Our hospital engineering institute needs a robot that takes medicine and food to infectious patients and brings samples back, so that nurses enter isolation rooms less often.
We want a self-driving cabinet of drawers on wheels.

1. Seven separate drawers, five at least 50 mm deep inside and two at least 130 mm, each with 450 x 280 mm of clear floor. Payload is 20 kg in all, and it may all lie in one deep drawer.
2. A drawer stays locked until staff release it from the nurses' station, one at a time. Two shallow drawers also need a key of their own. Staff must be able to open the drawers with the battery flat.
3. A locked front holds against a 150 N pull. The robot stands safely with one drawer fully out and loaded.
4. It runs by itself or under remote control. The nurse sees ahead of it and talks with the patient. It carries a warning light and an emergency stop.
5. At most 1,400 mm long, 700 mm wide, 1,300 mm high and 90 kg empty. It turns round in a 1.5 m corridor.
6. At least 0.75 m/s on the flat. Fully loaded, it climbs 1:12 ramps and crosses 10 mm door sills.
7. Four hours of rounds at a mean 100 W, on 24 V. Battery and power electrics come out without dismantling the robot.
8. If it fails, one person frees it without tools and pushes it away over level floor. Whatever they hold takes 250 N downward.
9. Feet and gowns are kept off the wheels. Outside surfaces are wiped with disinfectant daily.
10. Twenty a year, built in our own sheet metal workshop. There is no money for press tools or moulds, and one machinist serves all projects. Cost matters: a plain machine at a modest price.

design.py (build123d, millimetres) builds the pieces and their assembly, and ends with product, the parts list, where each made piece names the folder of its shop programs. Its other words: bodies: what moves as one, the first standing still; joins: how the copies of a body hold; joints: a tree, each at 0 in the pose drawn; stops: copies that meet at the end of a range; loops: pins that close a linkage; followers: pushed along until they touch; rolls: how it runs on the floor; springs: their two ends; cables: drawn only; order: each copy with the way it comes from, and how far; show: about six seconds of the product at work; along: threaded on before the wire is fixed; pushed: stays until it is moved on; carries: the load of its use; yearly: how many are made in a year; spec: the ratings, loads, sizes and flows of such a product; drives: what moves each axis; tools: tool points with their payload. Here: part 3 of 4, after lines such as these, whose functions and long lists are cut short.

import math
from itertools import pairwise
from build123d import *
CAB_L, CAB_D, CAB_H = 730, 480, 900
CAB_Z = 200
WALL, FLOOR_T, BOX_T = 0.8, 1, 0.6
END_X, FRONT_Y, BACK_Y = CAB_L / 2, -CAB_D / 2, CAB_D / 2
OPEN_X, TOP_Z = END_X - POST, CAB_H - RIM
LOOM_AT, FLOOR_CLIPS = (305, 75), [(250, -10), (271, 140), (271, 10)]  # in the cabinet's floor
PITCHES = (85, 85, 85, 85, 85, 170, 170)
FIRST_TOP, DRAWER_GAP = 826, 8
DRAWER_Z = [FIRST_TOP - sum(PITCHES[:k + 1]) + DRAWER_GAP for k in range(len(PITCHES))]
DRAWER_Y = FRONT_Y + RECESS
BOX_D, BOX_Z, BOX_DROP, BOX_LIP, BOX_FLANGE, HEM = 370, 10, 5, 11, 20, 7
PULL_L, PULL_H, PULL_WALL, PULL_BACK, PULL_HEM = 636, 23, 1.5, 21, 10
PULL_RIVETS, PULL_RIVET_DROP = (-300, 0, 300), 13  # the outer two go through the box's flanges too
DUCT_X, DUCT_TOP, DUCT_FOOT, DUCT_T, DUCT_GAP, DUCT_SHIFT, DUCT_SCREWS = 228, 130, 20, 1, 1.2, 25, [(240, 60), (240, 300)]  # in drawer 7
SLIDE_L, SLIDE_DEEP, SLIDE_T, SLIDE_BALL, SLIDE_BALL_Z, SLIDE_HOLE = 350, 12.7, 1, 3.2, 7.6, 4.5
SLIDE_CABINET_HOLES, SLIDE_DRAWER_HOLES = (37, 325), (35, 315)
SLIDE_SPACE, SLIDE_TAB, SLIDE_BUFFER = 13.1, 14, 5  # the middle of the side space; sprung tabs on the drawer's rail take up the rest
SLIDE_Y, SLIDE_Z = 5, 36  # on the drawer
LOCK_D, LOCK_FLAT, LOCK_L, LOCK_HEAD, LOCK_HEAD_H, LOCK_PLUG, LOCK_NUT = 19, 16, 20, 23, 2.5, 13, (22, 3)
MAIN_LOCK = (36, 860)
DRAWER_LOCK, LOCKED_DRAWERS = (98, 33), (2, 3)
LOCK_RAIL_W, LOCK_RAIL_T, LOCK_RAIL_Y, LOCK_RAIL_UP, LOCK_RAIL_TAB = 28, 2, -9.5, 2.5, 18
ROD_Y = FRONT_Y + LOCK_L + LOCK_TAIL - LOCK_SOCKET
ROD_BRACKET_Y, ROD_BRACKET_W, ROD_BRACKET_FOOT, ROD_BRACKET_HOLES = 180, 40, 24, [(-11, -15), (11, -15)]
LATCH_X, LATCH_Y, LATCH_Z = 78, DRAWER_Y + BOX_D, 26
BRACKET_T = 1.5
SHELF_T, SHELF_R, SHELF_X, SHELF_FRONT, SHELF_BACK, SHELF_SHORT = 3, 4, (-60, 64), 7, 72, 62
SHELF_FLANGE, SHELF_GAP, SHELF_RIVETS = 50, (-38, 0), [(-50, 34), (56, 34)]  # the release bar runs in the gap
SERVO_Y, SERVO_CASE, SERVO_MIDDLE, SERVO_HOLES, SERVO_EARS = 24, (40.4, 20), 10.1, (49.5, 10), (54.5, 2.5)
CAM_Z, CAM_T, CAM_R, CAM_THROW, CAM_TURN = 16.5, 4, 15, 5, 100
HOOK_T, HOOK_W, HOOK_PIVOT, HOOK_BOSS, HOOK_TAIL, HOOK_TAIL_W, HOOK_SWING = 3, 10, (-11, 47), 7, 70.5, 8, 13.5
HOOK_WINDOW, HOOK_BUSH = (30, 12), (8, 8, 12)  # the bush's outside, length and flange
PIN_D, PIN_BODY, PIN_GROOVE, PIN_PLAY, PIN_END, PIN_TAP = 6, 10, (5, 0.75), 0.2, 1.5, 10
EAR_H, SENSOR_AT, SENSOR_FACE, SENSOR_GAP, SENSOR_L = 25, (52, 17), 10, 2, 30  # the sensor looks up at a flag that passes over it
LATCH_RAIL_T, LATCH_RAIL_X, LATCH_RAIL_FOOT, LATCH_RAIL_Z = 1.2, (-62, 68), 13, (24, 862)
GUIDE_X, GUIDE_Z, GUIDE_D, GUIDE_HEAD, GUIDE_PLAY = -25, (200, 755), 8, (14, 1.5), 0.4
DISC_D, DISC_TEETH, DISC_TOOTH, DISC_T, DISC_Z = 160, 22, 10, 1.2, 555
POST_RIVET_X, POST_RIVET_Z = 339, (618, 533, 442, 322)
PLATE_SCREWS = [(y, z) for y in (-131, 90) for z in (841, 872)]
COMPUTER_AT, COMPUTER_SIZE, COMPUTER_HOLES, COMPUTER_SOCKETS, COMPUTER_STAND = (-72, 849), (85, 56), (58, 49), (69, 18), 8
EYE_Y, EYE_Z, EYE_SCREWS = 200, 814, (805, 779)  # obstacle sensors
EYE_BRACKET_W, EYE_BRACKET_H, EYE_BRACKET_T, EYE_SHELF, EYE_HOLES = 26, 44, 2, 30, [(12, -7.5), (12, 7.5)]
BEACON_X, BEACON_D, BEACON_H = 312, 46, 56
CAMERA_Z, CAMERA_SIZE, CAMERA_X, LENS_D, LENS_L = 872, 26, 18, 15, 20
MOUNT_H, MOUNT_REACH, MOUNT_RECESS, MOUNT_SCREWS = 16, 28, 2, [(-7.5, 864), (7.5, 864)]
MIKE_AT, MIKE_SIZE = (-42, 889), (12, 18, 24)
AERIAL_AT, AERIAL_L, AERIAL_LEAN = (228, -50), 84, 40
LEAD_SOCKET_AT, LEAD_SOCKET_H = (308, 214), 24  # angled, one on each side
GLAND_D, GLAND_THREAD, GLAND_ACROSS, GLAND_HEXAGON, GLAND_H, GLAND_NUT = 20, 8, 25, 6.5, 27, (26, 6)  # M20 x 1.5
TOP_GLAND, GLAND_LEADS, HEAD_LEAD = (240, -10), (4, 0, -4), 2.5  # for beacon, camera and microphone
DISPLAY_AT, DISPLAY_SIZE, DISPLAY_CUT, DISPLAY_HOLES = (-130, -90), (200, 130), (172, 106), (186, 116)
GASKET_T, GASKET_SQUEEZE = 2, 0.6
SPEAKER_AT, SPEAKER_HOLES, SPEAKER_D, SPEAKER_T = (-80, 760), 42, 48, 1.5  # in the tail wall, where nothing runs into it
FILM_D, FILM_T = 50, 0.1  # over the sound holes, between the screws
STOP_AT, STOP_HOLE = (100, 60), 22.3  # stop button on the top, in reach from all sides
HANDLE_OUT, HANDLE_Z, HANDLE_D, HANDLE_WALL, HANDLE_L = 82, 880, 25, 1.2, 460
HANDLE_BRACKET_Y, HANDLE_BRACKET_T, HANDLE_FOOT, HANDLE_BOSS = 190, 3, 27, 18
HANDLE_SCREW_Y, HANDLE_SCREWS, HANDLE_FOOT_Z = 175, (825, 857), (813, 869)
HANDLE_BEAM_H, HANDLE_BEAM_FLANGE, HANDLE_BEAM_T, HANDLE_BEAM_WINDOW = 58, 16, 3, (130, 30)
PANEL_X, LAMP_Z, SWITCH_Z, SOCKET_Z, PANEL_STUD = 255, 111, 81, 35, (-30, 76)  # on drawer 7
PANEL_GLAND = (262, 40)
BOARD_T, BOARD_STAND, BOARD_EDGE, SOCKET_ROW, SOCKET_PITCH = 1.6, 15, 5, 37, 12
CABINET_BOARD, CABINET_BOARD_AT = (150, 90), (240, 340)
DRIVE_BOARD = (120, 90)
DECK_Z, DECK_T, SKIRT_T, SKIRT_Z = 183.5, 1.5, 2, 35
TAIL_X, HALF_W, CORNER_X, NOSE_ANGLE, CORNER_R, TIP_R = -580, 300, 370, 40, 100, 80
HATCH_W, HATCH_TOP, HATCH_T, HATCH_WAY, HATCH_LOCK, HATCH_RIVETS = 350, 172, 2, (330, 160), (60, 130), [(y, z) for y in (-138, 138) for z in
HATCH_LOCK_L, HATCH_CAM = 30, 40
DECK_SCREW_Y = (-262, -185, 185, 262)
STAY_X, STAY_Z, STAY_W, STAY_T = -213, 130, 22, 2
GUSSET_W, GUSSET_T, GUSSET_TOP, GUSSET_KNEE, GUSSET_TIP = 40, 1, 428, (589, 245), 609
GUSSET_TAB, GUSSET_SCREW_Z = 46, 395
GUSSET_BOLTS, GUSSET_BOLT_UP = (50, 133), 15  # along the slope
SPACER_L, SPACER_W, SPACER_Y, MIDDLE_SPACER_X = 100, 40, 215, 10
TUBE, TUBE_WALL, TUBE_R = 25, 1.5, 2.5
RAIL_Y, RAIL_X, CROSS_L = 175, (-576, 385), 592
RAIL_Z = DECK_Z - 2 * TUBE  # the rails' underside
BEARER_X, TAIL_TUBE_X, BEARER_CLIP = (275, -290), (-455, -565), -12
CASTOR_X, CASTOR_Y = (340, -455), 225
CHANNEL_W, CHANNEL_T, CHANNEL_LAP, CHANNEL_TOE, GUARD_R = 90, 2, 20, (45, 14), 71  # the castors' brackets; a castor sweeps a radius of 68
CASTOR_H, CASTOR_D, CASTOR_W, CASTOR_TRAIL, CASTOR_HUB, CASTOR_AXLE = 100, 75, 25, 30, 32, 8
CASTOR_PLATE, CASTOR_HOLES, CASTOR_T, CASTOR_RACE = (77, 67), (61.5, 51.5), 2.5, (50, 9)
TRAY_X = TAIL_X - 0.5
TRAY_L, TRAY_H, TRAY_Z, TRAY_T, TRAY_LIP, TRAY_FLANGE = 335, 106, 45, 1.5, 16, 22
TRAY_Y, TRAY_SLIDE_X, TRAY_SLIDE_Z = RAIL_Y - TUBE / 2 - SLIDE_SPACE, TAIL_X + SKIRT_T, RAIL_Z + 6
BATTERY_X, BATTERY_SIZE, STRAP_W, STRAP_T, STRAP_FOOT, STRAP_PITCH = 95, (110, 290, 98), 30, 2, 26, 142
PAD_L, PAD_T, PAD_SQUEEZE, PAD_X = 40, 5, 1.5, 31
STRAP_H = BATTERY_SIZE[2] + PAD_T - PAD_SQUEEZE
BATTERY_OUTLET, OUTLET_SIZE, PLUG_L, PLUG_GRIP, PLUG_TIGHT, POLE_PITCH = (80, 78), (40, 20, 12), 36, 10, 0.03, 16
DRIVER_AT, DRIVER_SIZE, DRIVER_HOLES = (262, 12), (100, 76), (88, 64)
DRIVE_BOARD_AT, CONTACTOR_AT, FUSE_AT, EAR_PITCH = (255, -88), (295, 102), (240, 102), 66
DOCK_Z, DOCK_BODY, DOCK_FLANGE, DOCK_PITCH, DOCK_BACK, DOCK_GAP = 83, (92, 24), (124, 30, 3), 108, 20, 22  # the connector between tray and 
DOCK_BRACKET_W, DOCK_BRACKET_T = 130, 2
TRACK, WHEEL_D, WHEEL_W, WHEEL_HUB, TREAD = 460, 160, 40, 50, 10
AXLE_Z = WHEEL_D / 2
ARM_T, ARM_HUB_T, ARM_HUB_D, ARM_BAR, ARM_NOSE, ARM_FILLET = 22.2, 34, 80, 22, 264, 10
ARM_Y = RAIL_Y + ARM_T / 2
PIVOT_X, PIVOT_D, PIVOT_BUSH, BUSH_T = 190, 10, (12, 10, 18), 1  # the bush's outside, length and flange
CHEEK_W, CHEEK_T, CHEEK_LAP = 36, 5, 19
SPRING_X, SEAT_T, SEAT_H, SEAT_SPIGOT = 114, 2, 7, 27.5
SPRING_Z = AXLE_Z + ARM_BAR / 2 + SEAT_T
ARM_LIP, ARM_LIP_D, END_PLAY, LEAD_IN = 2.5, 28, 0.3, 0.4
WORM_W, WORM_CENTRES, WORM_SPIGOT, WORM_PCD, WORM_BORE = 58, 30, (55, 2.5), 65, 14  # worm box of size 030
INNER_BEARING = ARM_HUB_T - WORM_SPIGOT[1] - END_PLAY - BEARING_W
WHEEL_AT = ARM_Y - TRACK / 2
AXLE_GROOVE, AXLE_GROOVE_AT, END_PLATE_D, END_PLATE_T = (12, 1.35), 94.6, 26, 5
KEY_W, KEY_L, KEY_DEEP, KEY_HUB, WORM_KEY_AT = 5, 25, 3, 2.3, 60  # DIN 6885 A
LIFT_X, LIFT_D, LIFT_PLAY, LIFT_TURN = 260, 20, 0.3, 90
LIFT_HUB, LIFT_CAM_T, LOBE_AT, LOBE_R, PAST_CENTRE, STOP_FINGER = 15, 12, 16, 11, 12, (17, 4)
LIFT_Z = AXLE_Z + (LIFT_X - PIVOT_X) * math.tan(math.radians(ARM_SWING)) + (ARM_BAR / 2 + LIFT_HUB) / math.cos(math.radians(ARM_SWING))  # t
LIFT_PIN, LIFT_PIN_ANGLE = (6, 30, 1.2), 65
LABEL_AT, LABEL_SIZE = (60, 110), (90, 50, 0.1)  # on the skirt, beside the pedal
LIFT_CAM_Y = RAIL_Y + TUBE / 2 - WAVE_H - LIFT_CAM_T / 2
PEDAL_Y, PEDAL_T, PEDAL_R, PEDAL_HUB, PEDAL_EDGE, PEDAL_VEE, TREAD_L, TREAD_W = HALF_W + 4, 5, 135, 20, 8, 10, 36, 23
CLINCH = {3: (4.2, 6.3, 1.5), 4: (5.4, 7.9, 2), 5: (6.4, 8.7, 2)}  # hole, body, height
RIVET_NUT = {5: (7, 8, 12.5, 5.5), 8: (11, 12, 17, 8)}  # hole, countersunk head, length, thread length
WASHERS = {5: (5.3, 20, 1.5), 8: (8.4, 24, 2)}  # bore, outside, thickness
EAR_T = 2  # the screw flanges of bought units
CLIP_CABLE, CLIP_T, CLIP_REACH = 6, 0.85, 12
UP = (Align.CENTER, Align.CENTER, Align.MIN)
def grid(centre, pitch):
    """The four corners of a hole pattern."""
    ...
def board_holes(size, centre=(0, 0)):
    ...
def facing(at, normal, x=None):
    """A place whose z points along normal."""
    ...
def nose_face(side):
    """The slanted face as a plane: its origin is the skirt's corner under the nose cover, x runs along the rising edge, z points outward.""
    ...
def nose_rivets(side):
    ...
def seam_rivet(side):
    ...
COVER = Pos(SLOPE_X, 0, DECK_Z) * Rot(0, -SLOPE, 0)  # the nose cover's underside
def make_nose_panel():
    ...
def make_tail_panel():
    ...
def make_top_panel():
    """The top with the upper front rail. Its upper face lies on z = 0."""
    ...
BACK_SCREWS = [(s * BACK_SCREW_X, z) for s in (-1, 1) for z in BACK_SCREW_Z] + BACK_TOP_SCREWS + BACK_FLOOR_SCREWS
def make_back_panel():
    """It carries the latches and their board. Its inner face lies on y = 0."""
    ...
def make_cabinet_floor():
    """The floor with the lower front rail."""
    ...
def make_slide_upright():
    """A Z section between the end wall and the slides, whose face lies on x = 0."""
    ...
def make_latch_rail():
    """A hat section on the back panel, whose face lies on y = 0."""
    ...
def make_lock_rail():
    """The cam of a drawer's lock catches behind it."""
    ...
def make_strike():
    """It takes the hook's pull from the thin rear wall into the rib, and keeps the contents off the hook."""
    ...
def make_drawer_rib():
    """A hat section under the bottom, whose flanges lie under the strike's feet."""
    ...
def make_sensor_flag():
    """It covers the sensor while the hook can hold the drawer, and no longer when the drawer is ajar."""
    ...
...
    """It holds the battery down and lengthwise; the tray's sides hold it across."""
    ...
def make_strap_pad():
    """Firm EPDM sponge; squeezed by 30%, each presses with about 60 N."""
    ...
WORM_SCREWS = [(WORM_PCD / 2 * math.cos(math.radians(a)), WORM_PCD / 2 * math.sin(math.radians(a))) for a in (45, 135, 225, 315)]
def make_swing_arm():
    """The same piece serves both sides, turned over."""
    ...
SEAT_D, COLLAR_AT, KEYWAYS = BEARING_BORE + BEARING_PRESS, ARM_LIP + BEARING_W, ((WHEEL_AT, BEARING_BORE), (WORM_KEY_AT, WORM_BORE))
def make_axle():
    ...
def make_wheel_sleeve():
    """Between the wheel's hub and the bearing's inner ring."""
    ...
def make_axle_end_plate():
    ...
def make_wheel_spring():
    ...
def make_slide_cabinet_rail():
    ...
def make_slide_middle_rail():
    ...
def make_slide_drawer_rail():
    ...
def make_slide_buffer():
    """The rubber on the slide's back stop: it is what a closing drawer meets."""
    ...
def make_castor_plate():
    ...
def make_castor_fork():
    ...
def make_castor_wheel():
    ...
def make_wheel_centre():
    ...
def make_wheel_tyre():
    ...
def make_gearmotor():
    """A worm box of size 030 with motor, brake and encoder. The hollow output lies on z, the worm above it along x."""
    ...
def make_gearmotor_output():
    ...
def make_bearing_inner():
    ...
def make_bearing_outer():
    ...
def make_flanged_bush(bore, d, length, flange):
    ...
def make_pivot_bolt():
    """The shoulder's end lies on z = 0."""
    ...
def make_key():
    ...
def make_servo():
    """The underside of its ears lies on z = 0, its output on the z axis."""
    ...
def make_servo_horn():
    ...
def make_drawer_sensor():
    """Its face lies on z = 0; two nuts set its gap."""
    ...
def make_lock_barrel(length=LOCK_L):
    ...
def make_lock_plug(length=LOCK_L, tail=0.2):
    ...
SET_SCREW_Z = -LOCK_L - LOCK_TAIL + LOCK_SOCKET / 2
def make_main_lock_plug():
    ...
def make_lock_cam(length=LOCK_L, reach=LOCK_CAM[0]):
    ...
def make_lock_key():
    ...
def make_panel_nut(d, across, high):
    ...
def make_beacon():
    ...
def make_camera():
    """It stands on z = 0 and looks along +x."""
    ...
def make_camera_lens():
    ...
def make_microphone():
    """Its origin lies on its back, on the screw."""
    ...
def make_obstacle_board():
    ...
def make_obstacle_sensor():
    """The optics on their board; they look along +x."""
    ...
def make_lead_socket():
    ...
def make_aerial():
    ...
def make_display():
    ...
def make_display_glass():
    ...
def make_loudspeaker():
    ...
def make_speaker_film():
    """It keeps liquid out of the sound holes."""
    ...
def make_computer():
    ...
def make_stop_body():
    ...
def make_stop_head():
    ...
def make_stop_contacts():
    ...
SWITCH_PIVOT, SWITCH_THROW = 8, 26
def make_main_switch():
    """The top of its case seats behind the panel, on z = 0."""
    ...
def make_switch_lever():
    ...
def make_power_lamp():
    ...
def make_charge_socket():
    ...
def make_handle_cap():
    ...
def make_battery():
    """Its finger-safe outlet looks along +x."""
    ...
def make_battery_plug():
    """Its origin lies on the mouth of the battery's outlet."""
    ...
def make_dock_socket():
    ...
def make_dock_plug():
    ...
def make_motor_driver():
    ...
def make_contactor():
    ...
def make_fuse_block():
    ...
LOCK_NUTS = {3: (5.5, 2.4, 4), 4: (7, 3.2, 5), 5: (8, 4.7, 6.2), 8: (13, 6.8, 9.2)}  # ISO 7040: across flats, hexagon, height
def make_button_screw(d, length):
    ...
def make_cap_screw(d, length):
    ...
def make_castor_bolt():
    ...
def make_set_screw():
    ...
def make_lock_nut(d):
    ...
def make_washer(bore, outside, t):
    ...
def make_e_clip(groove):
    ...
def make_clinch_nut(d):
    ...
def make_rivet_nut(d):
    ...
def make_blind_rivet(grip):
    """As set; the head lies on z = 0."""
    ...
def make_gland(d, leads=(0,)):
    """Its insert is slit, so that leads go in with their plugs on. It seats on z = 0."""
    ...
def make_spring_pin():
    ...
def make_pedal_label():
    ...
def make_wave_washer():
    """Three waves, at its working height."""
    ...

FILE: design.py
def make_dome_nut():
    """DIN 1587 M4."""
    with BuildPart() as nut:
        with BuildSketch():
            RegularPolygon(3.5, 6, major_radius=False)
        extrude(amount=3.2)
        Cylinder(3.25, 8, align=UP)
        fillet(nut.edges().group_by(Axis.Z)[-1], 3)
        Hole(2, 4.8)
    return nut.part


def make_cable_clip():
    """A P-clip: its leaves lie on z = 0, its cable runs along y."""
    r = CLIP_CABLE / 2 + CLIP_T
    with BuildPart() as clip:
        with BuildSketch(Plane.XZ):
            with Locations((-5, 0)):
                Rectangle(CLIP_REACH + 5, 2 * CLIP_T, align=(Align.MIN, Align.MIN))
            with Locations((CLIP_REACH, r + 0.05)):
                Circle(r)
                Circle(CLIP_CABLE / 2, mode=Mode.SUBTRACT)
        extrude(amount=5, both=True)
        Hole(SLIDE_HOLE / 2)
    return clip.part


def make_standoff():
    return make_panel_nut(3, 5.5, BOARD_STAND)


# Places

PX, MX, PY, MY, PZ, MZ = (1, 0, 0), (-1, 0, 0), (0, 1, 0), (0, -1, 0), (0, 0, 1), (0, 0, -1)
SIDES, ORIGIN, HERE = (-1, 1), [(0, 0)], [Location()]


def spots(frames, normal, level=0, points=ORIGIN):
    """Places that look along normal, at a level on its axis in each of the frames. The points give the other two coordinates."""
    k = [abs(c) for c in normal].index(1)
    return [frame * facing((*p[:k], level, *p[k:]), normal) for frame in frames for p in points]


CAB = Pos(0, 0, CAB_Z)
NOSE, TAIL, TOP, BACK = CAB * Pos(END_X, 0, 0), CAB * Pos(-END_X, 0, 0), CAB * Pos(0, 0, TOP_Z), CAB * Pos(0, BACK_Y, 0)
DRAWERS = [CAB * Pos(0, DRAWER_Y, z) for z in DRAWER_Z]
PULLS = [drawer * Pos(0, 0, pitch - DRAWER_GAP) for drawer, pitch in zip(DRAWERS, PITCHES)]
PLAIN_DRAWERS, PANEL = [k for k in range(5) if k not in LOCKED_DRAWERS], DRAWERS[6]
UPRIGHTS = [CAB * Pos(s * OPEN_X, DRAWER_Y + SLIDE_Y + y, 0) * Rot(0, 0, 90 - 90 * s) for s in SIDES for y in SLIDE_CABINET_HOLES]
SLIDES = [drawer * facing((s * OPEN_X, SLIDE_Y, SLIDE_Z), (-s, 0, 0), MY) for drawer in DRAWERS for s in SIDES]
TRAY_SLIDES = [facing((TRAY_SLIDE_X, s * (RAIL_Y - TUBE / 2), TRAY_SLIDE_Z), (0, -s, 0), MX) for s in SIDES]
LATCHES = [CAB * Pos(LATCH_X, LATCH_Y, z + LATCH_Z) for z in DRAWER_Z]
SERVOS = [latch * Pos(0, SERVO_Y, 0) for latch in LATCHES]
LATCH_RAIL = CAB * Pos(LATCH_X, LATCH_Y + SHELF_BACK, 0)
GUIDES = spots([LATCH_RAIL], MY, 0, [(GUIDE_X, z) for z in GUIDE_Z])
LOCKS = spots([CAB], MY, FRONT_Y, [MAIN_LOCK]) + spots([DRAWERS[k] for k in LOCKED_DRAWERS], MY, 0, [DRAWER_LOCK])
ROD_BRACKET = TOP * Pos(MAIN_LOCK[0], ROD_BRACKET_Y, -WALL)
PLATE, MOUNT = NOSE * Pos(-WALL, 0, 0), NOSE * Pos(BRACKET_T, 0, CAMERA_Z)
COMPUTER = spots([PLATE], MX, -COMPUTER_STAND, [COMPUTER_AT])[0]
EYES = [NOSE * Pos(0, s * EYE_Y, EYE_Z) for s in SIDES]
LEAD_SOCKETS = [TOP * Pos(LEAD_SOCKET_AT[0], s * LEAD_SOCKET_AT[1], 0) for s in SIDES]
STOP, HANDLE = TOP * Pos(*STOP_AT), TAIL * facing((-HANDLE_OUT, 0, HANDLE_Z), PY)
SPEAKER, SCREEN = spots([TAIL], MX, WALL, [SPEAKER_AT])[0], TOP * Pos(*DISPLAY_AT, GASKET_T - GASKET_SQUEEZE)
HEAD_GLAND, LOOM_GLAND, DRAWER_GLAND = TOP * Pos(*TOP_GLAND), spots([CAB], MZ, 0, [LOOM_AT])[0], spots([PANEL], PY, BOX_D, [PANEL_GLAND])[0]
SWITCH = spots([PANEL], MY, WALL, [(PANEL_X, SWITCH_Z)])[0]
CLIPS = spots([CAB], PY, FRONT_Y + WALL, [(POST_RIVET_X, z) for z in POST_RIVET_Z]) + spots([CAB], PZ, FLOOR_T, FLOOR_CLIPS)
CLIPS += [facing((BEARER_X[0], BEARER_CLIP, RAIL_Z + TUBE), MZ, PY)]
TRAY, HATCH = Pos(TRAY_X, 0, TRAY_Z + TRAY_T), Pos(TRAY_X, 0, 0)
BATTERY = TRAY * Pos(BATTERY_X, 0, 0)
PLUG = spots([BATTERY], PX, BATTERY_SIZE[0] / 2 + OUTLET_SIZE[2], [BATTERY_OUTLET])[0]
TRAY_LOCK = HATCH * facing((-HATCH_T, *HATCH_LOCK), MX, PZ)
DOCK = TRAY * Pos(TRAY_L + DOCK_GAP, 0, DOCK_Z)
DOCK_HALVES = [TRAY * facing((TRAY_L, 0, DOCK_Z), PX), DOCK * facing((0, 0, 0), MX)]
BOARDS = spots([BACK], MY, -BOARD_STAND, [CABINET_BOARD_AT]) + spots([TRAY], PZ, BOARD_STAND, [DRIVE_BOARD_AT])
LIFT, LIFT_CAMS = facing((LIFT_X, 0, LIFT_Z), MY), [facing((LIFT_X, s * LIFT_CAM_Y, LIFT_Z), MY) for s in SIDES]
CASTORS = [Pos(x, s * CASTOR_Y, CASTOR_H) for x in CASTOR_X for s in SIDES]
STAYS = [Pos(STAY_X, s * (HALF_W - SKIRT_T), RAIL_Z + TUBE + STAY_T) * Rot(0, 0, 90 - 90 * s) for s in SIDES]
DRIVES = [facing((0, s * ARM_Y, AXLE_Z), (0, -s, 0)) for s in SIDES]
WORMS = [facing((0, s * (ARM_Y - ARM_HUB_T - WORM_W / 2), AXLE_Z), MY) for s in SIDES]
FOOT, NOSE_FACES = COVER * Pos(0, 0, DECK_T), [Location(nose_face(s)) for s in SIDES]

FEET, MIDDLE_FEET = [(x, s * SPACER_Y) for x in BEARER_X for s in SIDES], [(MIDDLE_SPACER_X, s * SPACER_Y) for s in SIDES]
DECK_SCREWS = [(x, y) for x in TAIL_TUBE_X for y in DECK_SCREW_Y]
SPRING_POINTS = [(SPRING_X, s * RAIL_Y) for s in SIDES]
UNIT_SCREWS, CASTOR_BOLTS, BOARD_SCREWS = DRIVER_SCREWS + CONTACTOR_SCREWS + FUSE_SCREWS, grid((0, 0), CASTOR_HOLES), [board_holes(CABINET_BOARD), board_holes(DRIVE_BOARD)]
CABINET_RIVETS, DRAWER_RIVETS = ([(-x, 0) for x in holes] for holes in (SLIDE_CABINET_HOLES, SLIDE_DRAWER_HOLES))
HANDLE_POINTS = [(s * HANDLE_SCREW_Y, z) for s in SIDES for z in HANDLE_SCREWS]
EYE_POINTS, FOOT_POINTS = [(0, z - EYE_Z) for z in EYE_SCREWS], [(x, GUSSET_BOLT_UP) for x in GUSSET_BOLTS]
DISPLAY_SCREWS, SPEAKER_SCREWS = grid((0, 0), DISPLAY_HOLES), grid((0, 0), (SPEAKER_HOLES, SPEAKER_HOLES))

if __name__ == "__main__":
    m3x6, m3x8, m4x8, m4x10, m5x8, m5x12, m5x16 = (make_button_screw(*size) for size in ((3, 6), (3, 8), (4, 8), (4, 10), (5, 8), (5, 12), (5, 16)))
    nut, clinch = {d: make_lock_nut(d) for d in LOCK_NUTS}, {d: make_clinch_nut(d) for d in CLINCH}
    rivet_nut = {d: make_rivet_nut(d) for d in RIVET_NUT}
    box_rivet, thin_rivet, thick_rivet = (make_blind_rivet(grip) for grip in (SLIDE_T + SLIDE_SPACE - SLIDE_DEEP + BOX_T, SLIDE_T + WALL, PULL_WALL + WALL))
    shallow, front, lock_front, pull = make_shallow_drawer(), make_shallow_drawer_front(), make_lock_drawer_front(), make_drawer_pull()
    cabinet_rail, middle_rail, drawer_rail, buffer = make_slide_cabinet_rail(), make_slide_middle_rail(), make_slide_drawer_rail(), make_slide_buffer()
    bracket, cam, hook, pin, servo, horn = make_latch_bracket(), make_latch_cam(), make_latch_hook(), make_hook_pin(), make_servo(), make_servo_horn()
    upright, arm, gearmotor, castor_bolt, worm_screw = make_slide_upright(), make_swing_arm(), make_gearmotor(), make_castor_bolt(), make_cap_screw(6, 45)
    strike, rib, bracket_rivet = make_strike(), make_drawer_rib(), make_blind_rivet(SHELF_T + LATCH_RAIL_T)
    gland_nut, nut_m12, nut_m8 = make_panel_nut(GLAND_D, *GLAND_NUT), make_panel_nut(12, 14, 2), make_panel_nut(8, 10, 2)
    flag, flange_rivet, nose_rivet = make_sensor_flag(), make_blind_rivet(PULL_WALL + WALL + BOX_T), make_blind_rivet(DECK_T + SKIRT_T)
    assembly = Compound(children=[
        *[Pos(sum(RAIL_X) / 2, s * RAIL_Y, RAIL_Z) * make_frame_rail() for s in SIDES],  # Frame rail
        *[Pos(x, 0, RAIL_Z + TUBE) * Rot(0, 0, 90) * make_bearer_tube() for x in BEARER_X],  # Bearer tube
        *[Pos(x, 0, RAIL_Z + TUBE) * Rot(0, 0, 90) * make_tail_tube() for x in TAIL_TUBE_X],  # Tail tube
        *[p * Rot(0, 0, 90 - 90 * s) * make_castor_bracket() for p, s in zip(CASTORS, 2 * SIDES)],  # Castor bracket
        *[facing((PIVOT_X, s * (RAIL_Y + (TUBE + CHEEK_T) / 2), AXLE_Z), MY) * make_outer_cheek() for s in SIDES],  # Outer cheek

        *[facing((PIVOT_X, s * (RAIL_Y - (TUBE + CHEEK_T) / 2), AXLE_Z), MY) * make_inner_cheek() for s in SIDES],  # Inner cheek
        DOCK * make_dock_bracket(),  # Dock bracket-1
        *[p * clinch[4] for half, t in zip(DOCK_HALVES, (TRAY_T, DOCK_BRACKET_T)) for p in spots([half], MZ, -t, DOCK_SCREWS)],  # Dock nut
        *[p * make_skirt_stay() for p in STAYS],  # Skirt stay
        *[p * clinch[5] for p in spots(STAYS, MY, -STAY_T, [(0, STAY_Z - RAIL_Z - TUBE - STAY_T)])],  # Stay nut
        *[p * rivet_nut[5] for p in spots(HERE, MZ, RAIL_Z, SPRING_POINTS)],  # Seat rivet nut
        *[p * rivet_nut[5] for p in spots(HERE, PZ, DECK_Z, DECK_SCREWS)],  # Deck rivet nut
        *[p * rivet_nut[8] for p in spots(HERE, PZ, DECK_Z, FEET)],  # Cabinet rivet nut
        *[p * make_castor_plate() for p in CASTORS],  # Castor plate
        *[p * make_castor_fork() for p in CASTORS],  # Castor fork
        *[p * facing((-CASTOR_TRAIL, 0, CASTOR_D / 2 - CASTOR_H), PZ) * make_castor_wheel() for p in CASTORS],  # Castor wheel
        *[p * castor_bolt for p in spots(CASTORS, MZ, -CASTOR_T, CASTOR_BOLTS)],  # Castor bolt
        *[p * nut[8] for p in spots(CASTORS, PZ, CHANNEL_T, CASTOR_BOLTS)],  # Castor nut

        *[p * arm for p in DRIVES],  # Swing arm
        *[p * make_flanged_bush(PIVOT_D, *PIVOT_BUSH) for d in DRIVES for p in spots([d], MZ, 0, [(PIVOT_X, 0)]) + spots([d], PZ, ARM_T, [(PIVOT_X, 0)])],  # Pivot bush
        *[facing((PIVOT_X, s * (RAIL_Y - TUBE / 2), AXLE_Z), (0, s, 0)) * make_pivot_bolt() for s in SIDES],  # Pivot bolt
        *[facing((PIVOT_X, s * (RAIL_Y - TUBE / 2 - CHEEK_T), AXLE_Z), (0, -s, 0)) * make_panel_nut(8, 13, 6.8) for s in SIDES],  # Pivot nut
        *[p * make_wheel_spring() for p in spots(HERE, PZ, SPRING_Z, SPRING_POINTS)],  # Wheel spring
        *[p * make_spring_seat() for p in spots(HERE, MZ, RAIL_Z, SPRING_POINTS) + spots(HERE, PZ, SPRING_Z - SEAT_T, SPRING_POINTS)],  # Spring seat
        *[p * make_button_screw(5, 20) for p in spots(HERE, MZ, RAIL_Z - SEAT_H, SPRING_POINTS)],  # Upper seat screw, thread lock
        *[p * make_button_screw(5, 40) for p in spots(HERE, PZ, SPRING_Z - SEAT_T + SEAT_H, SPRING_POINTS)],  # Lower seat screw
        *[p * nut[5] for p in spots(HERE, MZ, AXLE_Z - ARM_BAR / 2, SPRING_POINTS)],  # Seat nut
        *[p * make_axle() for p in DRIVES],  # Axle
        *[p * Pos(0, 0, z) * make_bearing_inner() for p in DRIVES for z in (ARM_LIP, INNER_BEARING)],  # Bearing inner ring
        *[p * Pos(0, 0, z) * make_bearing_outer() for p in DRIVES for z in (ARM_LIP, INNER_BEARING)],  # Bearing outer ring
        *[p * facing((d / 2 - KEY_DEEP, 0, z), PX, PZ) * make_key() for p in DRIVES for z, d in KEYWAYS],  # Axle key
        *[p * gearmotor for p in WORMS],  # Gearmotor
        *[p * make_gearmotor_output() for p in WORMS],  # Gearmotor output
        *[p * make_e_clip(AXLE_GROOVE[0]) for p in spots(DRIVES, PZ, AXLE_GROOVE_AT)],  # Axle clip
        *[p * worm_screw for p in spots(DRIVES, MZ, 0, WORM_SCREWS)],  # Gearmotor screw
        *[p * make_wheel_sleeve() for p in spots(DRIVES, PZ, WHEEL_AT + WHEEL_HUB / 2)],  # Wheel sleeve
        *[p * make_wheel_centre() for p in spots(DRIVES, PZ, WHEEL_AT)],  # Wheel centre
        *[p * make_wheel_tyre() for p in spots(DRIVES, PZ, WHEEL_AT)],  # Wheel tyre
        *[p * make_axle_end_plate() for p in spots(DRIVES, MZ, WHEEL_AT - WHEEL_HUB / 2)],  # Axle end plate
        *[p * make_cap_screw(6, 20) for p in spots(DRIVES, MZ, WHEEL_AT - WHEEL_HUB / 2 - END_PLATE_T)],  # Wheel screw, thread lock

        LIFT * make_lift_shaft(),  # Lift shaft-1
        LIFT * Pos(0, 0, -PEDAL_Y) * Rot(0, 0, -LIFT_TURN / 2) * make_lift_pedal(),  # Lift pedal-1
        facing((LABEL_AT[0], HALF_W, LABEL_AT[1]), PY) * make_pedal_label(),  # Pedal label-1
        *[p * make_lift_cam() for p in LIFT_CAMS],  # Lift cam
        *[p * facing(PIN_WAY * LIFT_PIN[1] / 2, tuple(PIN_WAY), PZ) * make_spring_pin() for p in LIFT_CAMS],  # Lift pin
        *[facing((LIFT_X, s * (LIFT_CAM_Y + LIFT_CAM_T / 2), LIFT_Z), (0, s, 0)) * make_wave_washer() for s in SIDES],  # Lift wave washer

        TRAY * make_power_tray(),  # Power tray-1
        HATCH * make_hatch(),  # Hatch-1
        *[p * make_blind_rivet(HATCH_T + TRAY_T) for p in spots([HATCH], MX, -HATCH_T, HATCH_RIVETS)],  # Hatch rivet
        TRAY_LOCK * make_lock_barrel(HATCH_LOCK_L),  # Hatch lock barrel-1
        TRAY_LOCK * make_lock_plug(HATCH_LOCK_L),  # Hatch lock plug-1
        TRAY_LOCK * make_lock_cam(HATCH_LOCK_L, HATCH_CAM),  # Hatch lock cam-1
        TRAY_LOCK * facing((0, 0, -HATCH_T), MZ) * make_panel_nut(LOCK_D, *LOCK_NUT),  # Hatch lock nut-1
        *[p * make_blind_rivet(SLIDE_T + TUBE_WALL) for p in spots(TRAY_SLIDES, PZ, SLIDE_T, CABINET_RIVETS)],  # Rail rivet
        *[p * make_blind_rivet(SLIDE_T + SLIDE_SPACE - SLIDE_DEEP + TRAY_T) for p in spots(TRAY_SLIDES, PZ, SLIDE_SPACE + TRAY_T, DRAWER_RIVETS)],  # Tray rivet
        BATTERY * make_battery(),  # Battery-1
        PLUG * make_battery_plug(),  # Battery plug-1
        TRAY * make_battery_strap(),  # Battery strap-1
        *[BATTERY * Pos(s * PAD_X, 0, STRAP_H) * make_strap_pad() for s in SIDES],  # Strap pad
        *[p * clinch[4] for p in spots([TRAY], MZ, -TRAY_T, STRAP_SCREWS)],  # Strap nut
        *[p * m4x8 for p in spots([TRAY], PZ, STRAP_T, STRAP_SCREWS)],  # Strap screw, thread lock
        TRAY * Pos(*DRIVER_AT) * make_motor_driver(),  # Motor driver-1
        TRAY * Pos(*CONTACTOR_AT) * make_contactor(),  # Contactor-1
        TRAY * Pos(*FUSE_AT) * make_fuse_block(),  # Fuse block-1
        *[p * clinch[4] for p in spots([TRAY], MZ, -TRAY_T, UNIT_SCREWS)],  # Unit nut
        *[p * m4x8 for p in spots([TRAY], PZ, EAR_T, UNIT_SCREWS)],  # Unit screw, thread lock
        DOCK_HALVES[0] * make_dock_socket(),  # Dock socket-1
        DOCK_HALVES[1] * make_dock_plug(),  # Dock plug-1
        *[p * m4x8 for p in spots(DOCK_HALVES, PZ, DOCK_FLANGE[2], DOCK_SCREWS)],  # Dock screw, thread lock
        BOARDS[0] * make_cabinet_board(),  # Cabinet board-1
        BOARDS[1] * make_drive_board(),  # Drive board-1
        *[p * make_standoff() for board, holes in zip(BOARDS, BOARD_SCREWS) for p in spots([board], MZ, 0, holes)],  # Board standoff
        *[p * m3x8 for board, holes in zip(BOARDS, BOARD_SCREWS) for p in spots([board], PZ, BOARD_T, holes)],  # Board screw
        *[p * m3x8 for board, holes, t in zip(BOARDS, BOARD_SCREWS, (WALL, TRAY_T)) for p in spots([board], MZ, -BOARD_STAND - t, holes)],  # Standoff screw

        Pos(0, 0, DECK_Z) * make_deck(),  # Deck-1
        Location() * make_tail_skirt(),  # Tail skirt-1
        Location() * make_right_skirt(),  # Right skirt-1
        Location() * make_left_skirt(),  # Left skirt-1
        Location() * make_nose_skirt(),  # Nose skirt-1
        COVER * make_nose_cover(),  # Nose cover-1
        *[p * nose_rivet for s, face in zip(SIDES, NOSE_FACES) for p in spots([face], PZ, DECK_T, nose_rivets(s))],  # Nose rivet
        *[p * make_seam_strap() for s, face in zip(SIDES, NOSE_FACES) for p in spots([face], PZ, -SKIRT_T, seam_rivet(s))],  # Seam strap
        *[p * make_blind_rivet(2 * SKIRT_T) for s, face in zip(SIDES, NOSE_FACES) for p in spots([face], PZ, 0, seam_rivet(s))],  # Seam rivet
        *[p * m5x16 for p in spots(HERE, PZ, DECK_Z + DECK_T, DECK_SCREWS)],  # Deck screw
        *[facing((STAY_X, s * HALF_W, STAY_Z), (0, s, 0)) * m5x8 for s in SIDES],  # Skirt screw
        FOOT * make_gusset_foot(),  # Gusset foot-1
        *[p * clinch[5] for s in SIDES for p in spots([FOOT], (0, -s, 0), s * (GUSSET_W / 2 - GUSSET_T - DECK_T), FOOT_POINTS)],  # Foot nut
        *[Pos(0, s * (GUSSET_W - GUSSET_T) / 2, 0) * make_gusset_cheek() for s in SIDES],  # Gusset cheek
        Location() * make_gusset_strip(),  # Gusset strip-1
        facing((END_X + GUSSET_T, 0, GUSSET_SCREW_Z), PX) * clinch[5],  # Gusset nut-1
        facing((END_X - WALL, 0, GUSSET_SCREW_Z), MX) * m5x8,  # Gusset screw-1
        *[p * make_washer(*WASHERS[5]) for s in SIDES for p in spots([FOOT], (0, s, 0), s * GUSSET_W / 2, FOOT_POINTS[:1])],  # Foot washer
        *[p * m5x8 for s in SIDES for at, t in zip(FOOT_POINTS, (WASHERS[5][2], 0)) for p in spots([FOOT], (0, s, 0), s * (GUSSET_W / 2 + t), [at])],  # Foot screw
        *[p * make_spacer() for p in spots(HERE, PZ, DECK_Z + DECK_T, FEET[:2])],  # Front spacer
        *[p * make_spacer() for p in spots(HERE, PZ, DECK_Z + DECK_T, FEET[2:])],  # Spacer
        *[p * make_middle_spacer() for p in spots(HERE, PZ, DECK_Z + DECK_T, MIDDLE_FEET)],  # Middle spacer
        *[p * make_button_screw(8, 12) for p in spots([CAB], PZ, FLOOR_T, MIDDLE_FEET)],  # Spacer screw, thread lock
        *[p * make_washer(*WASHERS[8]) for p in spots([CAB], PZ, FLOOR_T, FEET)],  # Cabinet washer
        *[p * make_cap_screw(8, 40) for p in spots([CAB], PZ, FLOOR_T + WASHERS[8][2], FEET)],  # Cabinet screw, thread lock

        CAB * make_cabinet_floor(),  # Cabinet floor-1
        NOSE * make_nose_panel(),  # Nose panel-1
        TAIL * make_tail_panel(),  # Tail panel-1
        TOP * make_top_panel(),  # Top panel-1
        BACK * make_back_panel(),  # Back panel-1
        *[p * rivet_nut[5] for p in spots([BACK], PY, 0, BACK_SCREWS)],  # Back rivet nut
        *[p * m5x16 for p in spots([BACK], PY, WALL, BACK_SCREWS)],  # Back screw
        *[p * upright for p in UPRIGHTS],  # Slide upright
        LATCH_RAIL * make_latch_rail(),  # Latch rail-1
        *[PULLS[k] * Pos(0, LOCK_RAIL_Y, LOCK_RAIL_UP) * make_lock_rail() for k in LOCKED_DRAWERS],  # Lock rail
        *[p * cabinet_rail for p in SLIDES + TRAY_SLIDES],  # Slide cabinet rail
        *[p * buffer for p in SLIDES + TRAY_SLIDES],  # Slide buffer
        *[p * middle_rail for p in SLIDES + TRAY_SLIDES],  # Slide middle rail
        *[p * drawer_rail for p in SLIDES + TRAY_SLIDES],  # Slide drawer rail
        *[p * thin_rivet for p in spots(SLIDES, PZ, SLIDE_T, CABINET_RIVETS)],  # Upright rivet
        *[p * box_rivet for p in spots(SLIDES, PZ, SLIDE_SPACE + BOX_T, DRAWER_RIVETS)],  # Drawer rivet

        *[p * shallow for p in DRAWERS[:5]],  # Shallow drawer
        DRAWERS[5] * make_deep_drawer(),  # Deep drawer-1
        PANEL * make_panel_drawer(),  # Panel drawer-1
        *[p * rib for p in DRAWERS],  # Drawer rib
        *[p * strike for p in DRAWERS],  # Strike
        *[p * flag for p in DRAWERS],  # Sensor flag
        *[DRAWERS[k] * front for k in PLAIN_DRAWERS],  # Shallow drawer front
        *[DRAWERS[k] * lock_front for k in LOCKED_DRAWERS],  # Lock drawer front
        DRAWERS[5] * make_deep_drawer_front(),  # Deep drawer front-1
        PANEL * make_panel_drawer_front(),  # Panel drawer front-1
        *[p * pull for p in PULLS],  # Drawer pull
        *[p * thick_rivet for p in spots(PULLS, PY, WALL, [(PULL_RIVETS[1], -PULL_RIVET_DROP)])],  # Pull rivet
        *[p * flange_rivet for p in spots(PULLS, PY, WALL + BOX_T, [(x, -PULL_RIVET_DROP) for x in PULL_RIVETS[::2]])],  # Flange rivet
        *[p * make_lock_barrel() for p in LOCKS[1:]],  # Drawer lock barrel
        *[p * make_lock_plug() for p in LOCKS[1:]],  # Drawer lock plug
        *[p * make_lock_cam() for p in LOCKS[1:]],  # Drawer lock cam
        *[p * make_panel_nut(LOCK_D, *LOCK_NUT) for p in spots(LOCKS, MZ, -WALL)],  # Lock nut
        PANEL * facing((PANEL_X, 0, LAMP_Z), MY) * make_power_lamp(),  # Power lamp-1
        PANEL * facing((PANEL_X, WALL, LAMP_Z), PY) * nut_m8,  # Lamp nut-1
        SWITCH * make_main_switch(),  # Main switch-1
        SWITCH * Location((0, 0, SWITCH_PIVOT), (0, -SWITCH_THROW / 2, 0)) * make_switch_lever(),  # Switch lever-1
        SWITCH * Pos(0, 0, WALL) * nut_m12,  # Switch nut-1
        PANEL * facing((PANEL_X, 0, SOCKET_Z), MY) * make_charge_socket(),  # Charge socket-1
        PANEL * facing((PANEL_X, WALL, SOCKET_Z), PY) * nut_m12,  # Socket nut-1
        PANEL * facing((PANEL_STUD[0], WALL, PANEL_STUD[1]), PY) * make_button_screw(4, 5),  # Front screw-1
        PANEL * facing((PANEL_STUD[0], 0, PANEL_STUD[1]), MY) * make_dome_nut(),  # Front nut-1
        PANEL * make_wiring_duct(),  # Wiring duct-1
        *[p * clinch[4] for p in spots([PANEL], PZ, BOX_Z + BOX_T + DUCT_T, DUCT_SCREWS)],  # Duct nut
        *[p * m4x8 for p in spots([PANEL], MZ, BOX_Z, DUCT_SCREWS)],  # Duct screw, thread lock
        DRAWER_GLAND * make_gland(CLIP_CABLE),  # Drawer gland-1
        LOOM_GLAND * make_gland(CLIP_CABLE),  # Floor gland-1
        HEAD_GLAND * make_gland(HEAD_LEAD, GLAND_LEADS),  # Top gland-1
        *[p * gland_nut for gland, t in ((DRAWER_GLAND, BOX_T), (LOOM_GLAND, FLOOR_T), (HEAD_GLAND, WALL)) for p in spots([gland], MZ, -t)],  # Gland nut
        *[p * make_cable_clip() for p in CLIPS],  # Cable clip
        *[p * make_blind_rivet(WALL + 2 * CLIP_T) for p in spots(CLIPS[:4], MZ, -WALL)],  # Clip rivet
        *[p * make_blind_rivet(FLOOR_T + 2 * CLIP_T) for p in spots(CLIPS[4:7], PZ, 2 * CLIP_T)],  # Floor rivet
        *[p * make_blind_rivet(TUBE_WALL + 2 * CLIP_T) for p in spots(CLIPS[7:], PZ, 2 * CLIP_T)],  # Bearer rivet

        *[p * bracket for p in LATCHES],  # Latch bracket
        *[p * bracket_rivet for p in spots(LATCHES, MY, SHELF_BACK - SHELF_T, SHELF_RIVETS)],  # Bracket rivet
        *[p * servo for p in SERVOS],  # Servo
        *[p * horn for p in SERVOS],  # Servo horn
        *[p * m3x6 for p in spots(LATCHES, PZ, SERVO_EARS[1], SERVO_SCREWS)],  # Servo screw, thread lock
        *[p * cam for p in spots(SERVOS, PZ, CAM_Z)],  # Latch cam
        *[p * m3x8 for p in spots(SERVOS, PZ, CAM_Z + CAM_T, CAM_SCREWS)],  # Cam screw, thread lock
        *[p * hook for p in spots(LATCHES, PZ, CAM_Z)],  # Latch hook
        *[p * make_flanged_bush(PIN_D, *HOOK_BUSH) for p in spots(LATCHES, PZ, CAM_Z + HOOK_T, [HOOK_PIVOT])],  # Hook bush
        *[p * pin for p in spots(LATCHES, PZ, 0, [HOOK_PIVOT])],  # Hook pin
        *[p * make_e_clip(PIN_GROOVE[0]) for p in spots(LATCHES, PZ, PIN_GROOVE_AT, [HOOK_PIVOT])],  # Hook clip
        *[p * m4x10 for p in spots(LATCHES, MZ, -SHELF_T, [HOOK_PIVOT])],  # Pin screw, thread lock
        *[p * make_hook_spring() for p in spots(LATCHES, PX, SPRING_FOOT, [(SPRING_Y, HOOK_MIDDLE)])],  # Hook spring
        *[p * make_drawer_sensor() for p in spots(LATCHES, PZ, SENSOR_FACE, [SENSOR_AT])],  # Drawer sensor
        *[p * make_panel_nut(8, 13, 4) for latch in LATCHES for way, z in ((PZ, 0), (MZ, -SHELF_T)) for p in spots([latch], way, z, [SENSOR_AT])],  # Sensor nut
        LATCH_RAIL * Pos(0, -GUIDE_PLAY / 2, 0) * make_release_bar(),  # Release bar-1
        *[p * make_guide_bush() for p in GUIDES],  # Guide bush
        *[p * m4x10 for p in spots(GUIDES, PZ, GUIDE_L)],  # Guide screw, thread lock
        *[p * clinch[4] for p in spots(GUIDES, MZ, -LATCH_RAIL_T)],  # Guide nut
        LOCKS[0] * make_lock_barrel(),  # Main lock barrel-1
        LOCKS[0] * make_main_lock_plug(),  # Main lock plug-1
        LOCKS[0] * make_lock_key(),  # Main lock key-1
        LOCKS[0] * facing((0, -LOCK_PLUG / 2, SET_SCREW_Z), MY) * make_set_screw(),  # Rod set screw, thread lock-1
        CAB * Pos(MAIN_LOCK[0], ROD_Y, MAIN_LOCK[1]) * make_lock_rod(),  # Lock rod-1
        ROD_BRACKET * make_rod_bracket(),  # Rod bracket-1
        *[p * m4x10 for p in spots([ROD_BRACKET], PZ, WALL, ROD_BRACKET_HOLES)],  # Rod bracket screw
        *[p * nut[4] for p in spots([ROD_BRACKET], MZ, -BRACKET_T, ROD_BRACKET_HOLES)],  # Rod bracket nut

        NOSE * facing((0, 0, DISC_Z), PX) * make_toothed_disc(),  # Toothed disc-1
        NOSE * facing((DISC_T, 0, DISC_Z), PX) * m5x12,  # Disc screw-1
        NOSE * facing((-WALL, 0, DISC_Z), MX) * nut[5],  # Disc nut-1
        PLATE * make_computer_plate(),  # Computer plate-1
        *[p * clinch[4] for p in spots([PLATE], MX, -BRACKET_T, PLATE_SCREWS)],  # Plate nut
        *[p * m4x8 for p in spots([NOSE], PX, 0, PLATE_SCREWS)],  # Plate screw
        *[p * make_washer(3, CLINCH[3][0], COMPUTER_STAND) for p in spots([PLATE], MX, 0, grid(COMPUTER_AT, COMPUTER_HOLES))],  # Computer standoff
        COMPUTER * make_computer(),  # Computer-1
        *[p * m3x8 for p in spots([COMPUTER], PZ, BOARD_T, grid((0, 0), COMPUTER_HOLES))],  # Computer screw
        NOSE * make_head_bracket(),  # Head bracket-1
        CAB * Pos(BEACON_X, 0, CAB_H + BRACKET_T) * make_beacon(),  # Beacon-1
        CAB * facing((BEACON_X, 0, CAB_H), MZ) * make_panel_nut(12, 18, 6),  # Beacon nut-1
        MOUNT * make_camera_mount(),  # Camera mount-1
        *[p * clinch[3] for p in spots([PLATE], MX, -BRACKET_T, MOUNT_SCREWS + [MIKE_AT])],  # Mount nut
        *[p * make_button_screw(3, 35) for p in spots([NOSE], PX, BRACKET_T + MOUNT_REACH, MOUNT_SCREWS)],  # Mount screw
        MOUNT * Pos(CAMERA_X, 0, 0) * make_camera(),  # Camera-1
        MOUNT * facing((CAMERA_X + CAMERA_SIZE / 2, 0, CAMERA_SIZE / 2), PX) * make_camera_lens(),  # Camera lens-1
        MOUNT * facing((CAMERA_X, 0, MOUNT_RECESS - MOUNT_H), MZ) * make_button_screw(3, 20),  # Camera screw-1
        NOSE * Pos(BRACKET_T, *MIKE_AT) * make_microphone(),  # Microphone-1
        NOSE * facing((BRACKET_T + MIKE_SIZE[0], *MIKE_AT), PX) * make_button_screw(3, 20),  # Microphone screw-1
        *[p * make_sensor_bracket() for p in EYES],  # Sensor bracket
        *[p * m4x10 for p in spots(EYES, PX, EYE_BRACKET_T, EYE_POINTS)],  # Sensor bracket screw
        *[p * nut[4] for p in spots(EYES, MX, -WALL, EYE_POINTS)],  # Sensor bracket nut
        *[p * make_obstacle_board() for p in EYES],  # Obstacle sensor board
        *[p * make_obstacle_sensor() for p in EYES],  # Obstacle sensor
        *[p * m3x8 for p in spots(EYES, PZ, BOARD_T, EYE_HOLES)],  # Obstacle sensor screw
        *[p * nut[3] for p in spots(EYES, MZ, -EYE_BRACKET_T, EYE_HOLES)],  # Obstacle sensor nut
        *[p * make_lead_socket() for p in LEAD_SOCKETS],  # Lead socket
        *[p * nut_m8 for p in spots(LEAD_SOCKETS, MZ, -WALL)],  # Lead socket nut
        TOP * Pos(*AERIAL_AT) * make_aerial(),  # Aerial-1
        TOP * facing((*AERIAL_AT, -WALL), MZ) * make_panel_nut(6, 8, 2),  # Aerial nut-1
        TOP * Pos(*DISPLAY_AT) * make_display_gasket(),  # Display gasket-1
        SCREEN * make_display(),  # Display-1
        SCREEN * make_display_glass(),  # Display glass-1

        *[p * make_button_screw(3, 10) for p in spots([SCREEN], PZ, EAR_T, DISPLAY_SCREWS)],  # Display screw
        *[p * nut[3] for p in spots([TOP * Pos(*DISPLAY_AT)], MZ, -WALL, DISPLAY_SCREWS)],  # Display nut
        SPEAKER * make_loudspeaker(),  # Loudspeaker-1
        SPEAKER * Pos(0, 0, WALL) * make_speaker_film(),  # Loudspeaker film-1
        *[p * m3x8 for p in spots([SPEAKER], PZ, WALL, SPEAKER_SCREWS)],  # Loudspeaker screw
        *[p * nut[3] for p in spots([SPEAKER], MZ, -SPEAKER_T, SPEAKER_SCREWS)],  # Loudspeaker nut
        STOP * make_stop_body(),  # Stop button body-1
        STOP * make_stop_head(),  # Stop button head-1
        STOP * make_stop_contacts(),  # Stop button contacts-1
        STOP * facing((0, 0, -WALL), MZ) * make_panel_nut(22, 27, 3),  # Stop button nut-1
        TAIL * Pos(0, HANDLE_BRACKET_Y + HANDLE_BRACKET_T, 0) * make_left_handle_bracket(),  # Left handle bracket-1
        TAIL * Pos(0, -HANDLE_BRACKET_Y - HANDLE_BRACKET_T, 0) * make_right_handle_bracket(),  # Right handle bracket-1
        TAIL * Pos(WALL, 0, 0) * make_handle_beam(),  # Handle beam-1
        HANDLE * make_handle_tube(),  # Handle tube-1
        *[HANDLE * facing((0, 0, s * HANDLE_L / 2), (0, 0, s)) * make_handle_cap() for s in SIDES],  # Handle cap
        *[p * m5x16 for p in spots([TAIL], MX, -HANDLE_BRACKET_T, HANDLE_POINTS)],  # Handle screw
        *[p * nut[5] for p in spots([TAIL], PX, WALL + HANDLE_BEAM_T, HANDLE_POINTS)],  # Handle nut
    ])


# The product

def made(material, finish, *names):
    return {name: {"folder": name.lower().replace(" ", "_"), "material": material, "finish": finish} for name in names}


def standard(size, *names):
    return {name: {"bought": size, "finish": "zinc steel"} for name in names}


def unit(sold_as, material, finish, grams, *threads, **more):
    return {"bought": sold_as, "material": material, "finish": finish, "grams": grams, **({"threads": list(threads)} if threads else {}), **more}


def thread(d, pitch, start, end, at=(0, 0), male=False):
    return {"male": male, "d": d, "pitch": pitch, "from": [*at, start], "to": [*at, end]}


def panel_nut(d, pitch, across, high, grams):
    return unit(f"thin panel nut M{d}x{pitch}, hexagon {across}, {high} thick, brass", "brass", "nickel", grams, thread(d, pitch, 0, high))


def blind_nut(d, pitch, grams):
    length, threaded = RIVET_NUT[d][2:]
    return unit(f"blind rivet nut M{d}, reduced head, sheet 0.5-3, steel", "zinc steel", "zinc steel", grams, thread(d, pitch, threaded - length, -length))


def each(name, count=1, lot=0):
    """The copies of a piece that belong to one drawer, side or castor."""
    return [f"{name}-{lot * count + i + 1}" for i in range(count)]


def one(name, lot=0):
    return f"{name}-{lot + 1}"


def point(place, *at):
    return [round(c, 2) for c in (place * Pos(*at or (0, 0, 0))).position]


def joined(kind, firsts, seconds):
    """Each of the firsts with each of the seconds."""
    return [[a, b, kind] for a in firsts for b in seconds]


def joint(name, kind, on, moves, at, axis, span=None, **more):
    return {"name": name, "type": kind, "on": on, "moves": moves, "at": at, "axis": list(axis), **({"range": list(span)} if span else {}), **more}


def put(names, way=None, travel=30, *further, **more):
    """A step of the order: the copies come from way, or along further moves outward from there."""
    names = [names] if isinstance(names, str) else names
    if further:
        return {"put": names, "path": [[travel * c for c in way], *map(list, further)], **more}
    return {"put": names, **({"from": list(way), "travel": travel} if way else {}), **more}


def group(name, *steps):
    return {"group": name, "steps": list(steps)}


RED, DARK, ZINC, BLACK = "#b01218 paint", "#2a2a2e paint", "zinc steel", "black plastic"
SHEET, LIGHT_SHEET = "steel DC01", "aluminium 5052-H32"
SLIDE = "ball-bearing drawer slide 35 x 350, full extension, with rubber buffer, sprung tabs and release lever, 25 kg"
CASTOR = "plate castor with two ball races, polyurethane wheel 75 x 25, 75 kg"
SERVO = "standard servo 5 V with potentiometer, metal gears and aluminium disc horn, 1 N m"
GEARMOTOR = "worm gear motor 24 V 150 W, 3000 rpm, size 030 gearbox 30:1, with 0.5 N m brake and encoder on one 6-core lead"
WHEEL = "polyurethane drive wheel 160 x 40, bore 15 with keyway, aluminium centre, 150 kg"
CAM_LOCK, ROD_LOCK = "cam lock 19 x 20, cam 52, 2 keys, keyed alike", "central cabinet lock 19 x 20 for a 5 mm rod, 2 keys"
LONG_LOCK = "cam lock 19 x 30 with screwed-on cam 40, 2 keys, keyed alike"
DOCK_RATING = "floating drawer connector, 4 poles 25 A and 20 poles 5 A, 60 V"
STOP_BUTTON, TOGGLE = "emergency stop button 22 mm, 40 mm head, twist release, 2 NC, IP65", "heavy toggle switch, 12 mm bush, on-off, 30 V 15 A"
CAMERA, RANGER, DISPLAY = "USB camera 26 x 26 with M12 lens, 5 V 1 W", "infrared distance sensor module 5 V, 0.1 to 2 m", "7 inch display module, USB, 5 V 3 W"
BARREL_THREAD = thread(LOCK_D, 1, 0, -LOCK_L, male=True)
RIVETS, LONG_RIVETS = ("Upright rivet", "Drawer rivet", "Pull rivet", "Clip rivet", "Rail rivet"), ("Floor rivet", "Bearer rivet", "Bracket rivet", "Flange rivet", "Tray rivet")

PIECES = {
    **made(SHEET, RED, "Cabinet floor", "Nose panel", "Tail panel", "Top panel", "Back panel", "Slide upright", "Lock rail", "Drawer rib", "Strike", "Sensor flag",
           "Shallow drawer", "Deep drawer", "Panel drawer", "Shallow drawer front", "Lock drawer front", "Deep drawer front", "Panel drawer front",
           "Gusset cheek", "Gusset strip", "Head bracket", "Left handle bracket", "Right handle bracket"),
    **made(LIGHT_SHEET, RED, "Deck", "Tail skirt", "Right skirt", "Left skirt", "Nose skirt", "Seam strap", "Nose cover", "Gusset foot", "Hatch"),
    **made("mild steel S235", RED, "Handle tube", "Handle beam", "Latch rail", "Sensor bracket"),
    **made("mild steel S235", DARK, "Frame rail", "Bearer tube", "Tail tube", "Castor bracket", "Outer cheek", "Inner cheek", "Dock bracket", "Skirt stay"),
    **made("aluminium 6061-T6", "#c8a820 paint", "Spacer"), "Front spacer": {"folder": "spacer", "material": "aluminium 6061-T6", "finish": DARK},
    **made(SHEET, "blackened steel", "Toothed disc"),
    **made(SHEET, ZINC, "Latch hook", "Release bar", "Rod bracket"),
    **made("mild steel S235", ZINC, "Lock rod", "Axle end plate", "Lift pedal", "Lift cam"),
    **made("steel S355", ZINC, "Lift shaft"),
    **made("stainless steel 303", "stainless steel", "Hook pin", "Wheel sleeve"),
    **made("steel C45", "blackened steel", "Axle"),
    **made("spring steel", "steel", "Hook spring", "Wheel spring"),
    **made("brass C360", "brass", "Guide bush"),
    **made("aluminium 6061-T6", "aluminium", "Swing arm", "Spring seat", "Middle spacer"),
    **made(LIGHT_SHEET, "aluminium", "Power tray", "Battery strap", "Latch bracket", "Computer plate", "Wiring duct", "Drawer pull"),
    **made("acetal (POM)", "white plastic", "Latch cam"),
    **made("PETG", "white plastic", "Camera mount"),
    **made("foam", "black rubber", "Strap pad", "Display gasket"),  # EPDM sponge
    **made("FR4", "green plastic", "Cabinet board", "Drive board"),

    **standard("ISO7380 M3x8", "Board screw", "Standoff screw", "Cam screw, thread lock", "Computer screw", "Obstacle sensor screw", "Loudspeaker screw"),
    **standard("ISO7380 M3x10", "Display screw"), **standard("ISO7380 M4x5", "Front screw"), **standard("DIN1587 M4", "Front nut"),
    **standard("ISO7380 M3x6", "Servo screw, thread lock"), **standard("ISO7380 M3x20", "Camera screw", "Microphone screw"), **standard("ISO7380 M3x35", "Mount screw"),
    **standard("ISO7380 M4x8", "Strap screw, thread lock", "Unit screw, thread lock", "Dock screw, thread lock", "Duct screw, thread lock", "Plate screw"),
    **standard("ISO7380 M4x10", "Pin screw, thread lock", "Guide screw, thread lock", "Rod bracket screw", "Sensor bracket screw"),
    **standard("ISO7380 M5x8", "Skirt screw", "Gusset screw", "Foot screw"), **standard("ISO7380 M5x12", "Disc screw"),
    **standard("ISO7380 M5x16", "Deck screw", "Back screw", "Handle screw"), **standard("ISO7380 M5x20", "Upper seat screw, thread lock"),
    **standard("ISO7380 M5x40", "Lower seat screw"), **standard("ISO7380 M8x12", "Spacer screw, thread lock"),
    **standard("ISO4762 M6x20", "Wheel screw, thread lock"), **standard("ISO4762 M6x45", "Gearmotor screw"),
    **standard("ISO4762 M8x40", "Cabinet screw, thread lock"),
    **standard("ISO4017 M8x16", "Castor bolt"), **standard("ISO4026 M4x4", "Rod set screw, thread lock"),
    **standard("ISO10511 M3", "Display nut", "Loudspeaker nut", "Obstacle sensor nut"), **standard("ISO10511 M4", "Rod bracket nut", "Sensor bracket nut"),
    **standard("ISO7040 M5", "Disc nut", "Handle nut", "Seat nut"), **standard("ISO7040 M8", "Castor nut"), **standard("ISO4035 M8x1", "Sensor nut"),
    "Beacon nut": panel_nut(12, 1, 18, 6, 8.5), **standard("ISO4032 M8", "Pivot nut"),
    **standard("CLINCH M3", "Mount nut"), **standard("CLINCH M4", "Strap nut", "Unit nut", "Dock nut", "Duct nut", "Guide nut", "Plate nut"),
    **standard("CLINCH M5", "Stay nut", "Foot nut", "Gusset nut"), **standard("STANDOFF M3x8", "Computer standoff"),
    **standard("DIN6799 5", "Hook clip"), **standard("DIN6799 12", "Axle clip"),
    **standard("BEARING 6002", "Bearing inner ring", "Bearing outer ring"),
    **{name: unit("steel blind rivet 4 x 6, dome, zinc steel, grip 1 to 2.5", "mild steel", ZINC, 1.1, set=True) for name in RIVETS},
    **{name: unit("steel blind rivet 4 x 8, dome, zinc steel, grip 2.5 to 4.5", "mild steel", ZINC, 1.2, set=True) for name in LONG_RIVETS},
    **{name: unit("blind rivet 4 x 8, dome, aluminium, grip 3 to 5", "aluminium", "aluminium", 0.6, set=True) for name in ("Nose rivet", "Seam rivet", "Hatch rivet")},
    "Seat rivet nut": blind_nut(5, 0.8, 1.6), "Deck rivet nut": blind_nut(5, 0.8, 1.6), "Back rivet nut": blind_nut(5, 0.8, 1.6), "Cabinet rivet nut": blind_nut(8, 1.25, 5.3),
    "Lock nut": panel_nut(LOCK_D, 1, *LOCK_NUT, 3.8), "Hatch lock nut": panel_nut(LOCK_D, 1, *LOCK_NUT, 3.8),
    "Lamp nut": panel_nut(8, 0.75, 10, 2, 0.6), "Lead socket nut": panel_nut(8, 0.75, 10, 2, 0.6),
    "Switch nut": panel_nut(12, 1, 14, 2, 1), "Socket nut": panel_nut(12, 1, 14, 2, 1),
    "Aerial nut": panel_nut(6, 0.75, 8, 2, 0.5), "Stop button nut": panel_nut(22, 1.5, 27, 3, 6.4),
    "Cabinet washer": unit("large or penny washer ISO7093 M8, 24 x 2, zinc steel", ZINC, ZINC, 6.2),
    "Foot washer": unit("penny washer M5, 20 x 1.5, blackened steel", "steel", "blackened steel", 3.4),
    "Board standoff": unit("brass hexagon pillar 15 long, tapped through M3", "brass", "brass", 2.6, thread(3, 0.5, 0, BOARD_STAND)),
    "Pivot bolt": unit("shoulder screw 10 x 30, M8, ISO 7379, 12.9", "steel", "blackened steel", 34, thread(8, 1.25, 0, -13, male=True)),
    "Lift pin": unit("slotted spring pin ISO 8752 6 x 30, heavy duty, 26.04 kN", "spring steel", "blackened steel", 3.9),
    "Lift wave washer": unit("wave spring washer for bearing 6000, 25.6 x 21.4 x 0.3, 40 N", "spring steel", "steel", 0.37, flexible=True),
    "Hook bush": unit("flanged plain bush 6 x 8 x 8, flange 12, plastic", "filled pa6 with solid lubricant", "dark grey plastic", 0.35),
    "Pivot bush": unit("flanged plain bush 10 x 12 x 10, flange 18, plastic", "filled pa6 with solid lubricant", "dark grey plastic", 0.7),
    "Axle key": unit("parallel key DIN6885 A 5 x 5 x 25, steel C45", "steel C45", "steel", 4.7),
    "Cable clip": unit("nylon cable P-clip for 6 mm cable and a 4 mm rivet", "pa6", BLACK, 0.5),
    **{name: unit(f"cable gland M20 x 1.5, nylon, IP65, with slit insert for {leads}", "pa6", BLACK, 13, thread(GLAND_D, 1.5, 0, -GLAND_THREAD, male=True))
       for name, leads in (("Top gland", "3 x 2.5 mm"), ("Floor gland", "6 mm"), ("Drawer gland", "6 mm"))},
    "Gland nut": unit("locknut M20 x 1.5 for a cable gland, nylon", "pa6", BLACK, 2, thread(GLAND_D, 1.5, 0, GLAND_NUT[1])),
    "Loudspeaker film": unit(f"round red polyester film {FILM_D} x {FILM_T}, with glue on its rim only", "PETG", "#b01218 plastic", 0.3),
    "Pedal label": unit("printed polyester label 90 x 50, self-adhesive: 'Rear tread down: wheels lifted, NO BRAKE, keep off slopes. Front tread down: braked wheels on the floor.'",
                        "PETG", "white plastic", 0.6),
    "Handle cap": unit("rubber end cap for 25 mm tube", "rubber", "black rubber", 20),

    "Slide cabinet rail": unit(SLIDE, ZINC, ZINC, 130), "Slide middle rail": unit(SLIDE, ZINC, ZINC, 122), "Slide drawer rail": unit(SLIDE, ZINC, ZINC, 98),
    "Slide buffer": unit(SLIDE, "rubber", "black rubber", 1.5),
    "Castor plate": unit(CASTOR, ZINC, ZINC, 153), "Castor fork": unit(CASTOR, ZINC, ZINC, 194), "Castor wheel": unit(CASTOR, "polyurethane", "dark grey plastic", 87),
    "Wheel centre": unit(WHEEL, "aluminium", "aluminium", 450), "Wheel tyre": unit(WHEEL, "polyurethane", "black rubber", 220),
    "Gearmotor": unit(GEARMOTOR, "aluminium", "dark grey paint", 2400, *[thread(6, 1, s * WORM_W / 2, s * (WORM_W / 2 - 14), at) for s in SIDES for at in WORM_SCREWS]),
    "Gearmotor output": unit(GEARMOTOR, "steel", "steel", 220),
    "Servo": unit(SERVO, "pa6, glass-filled", BLACK, 52),
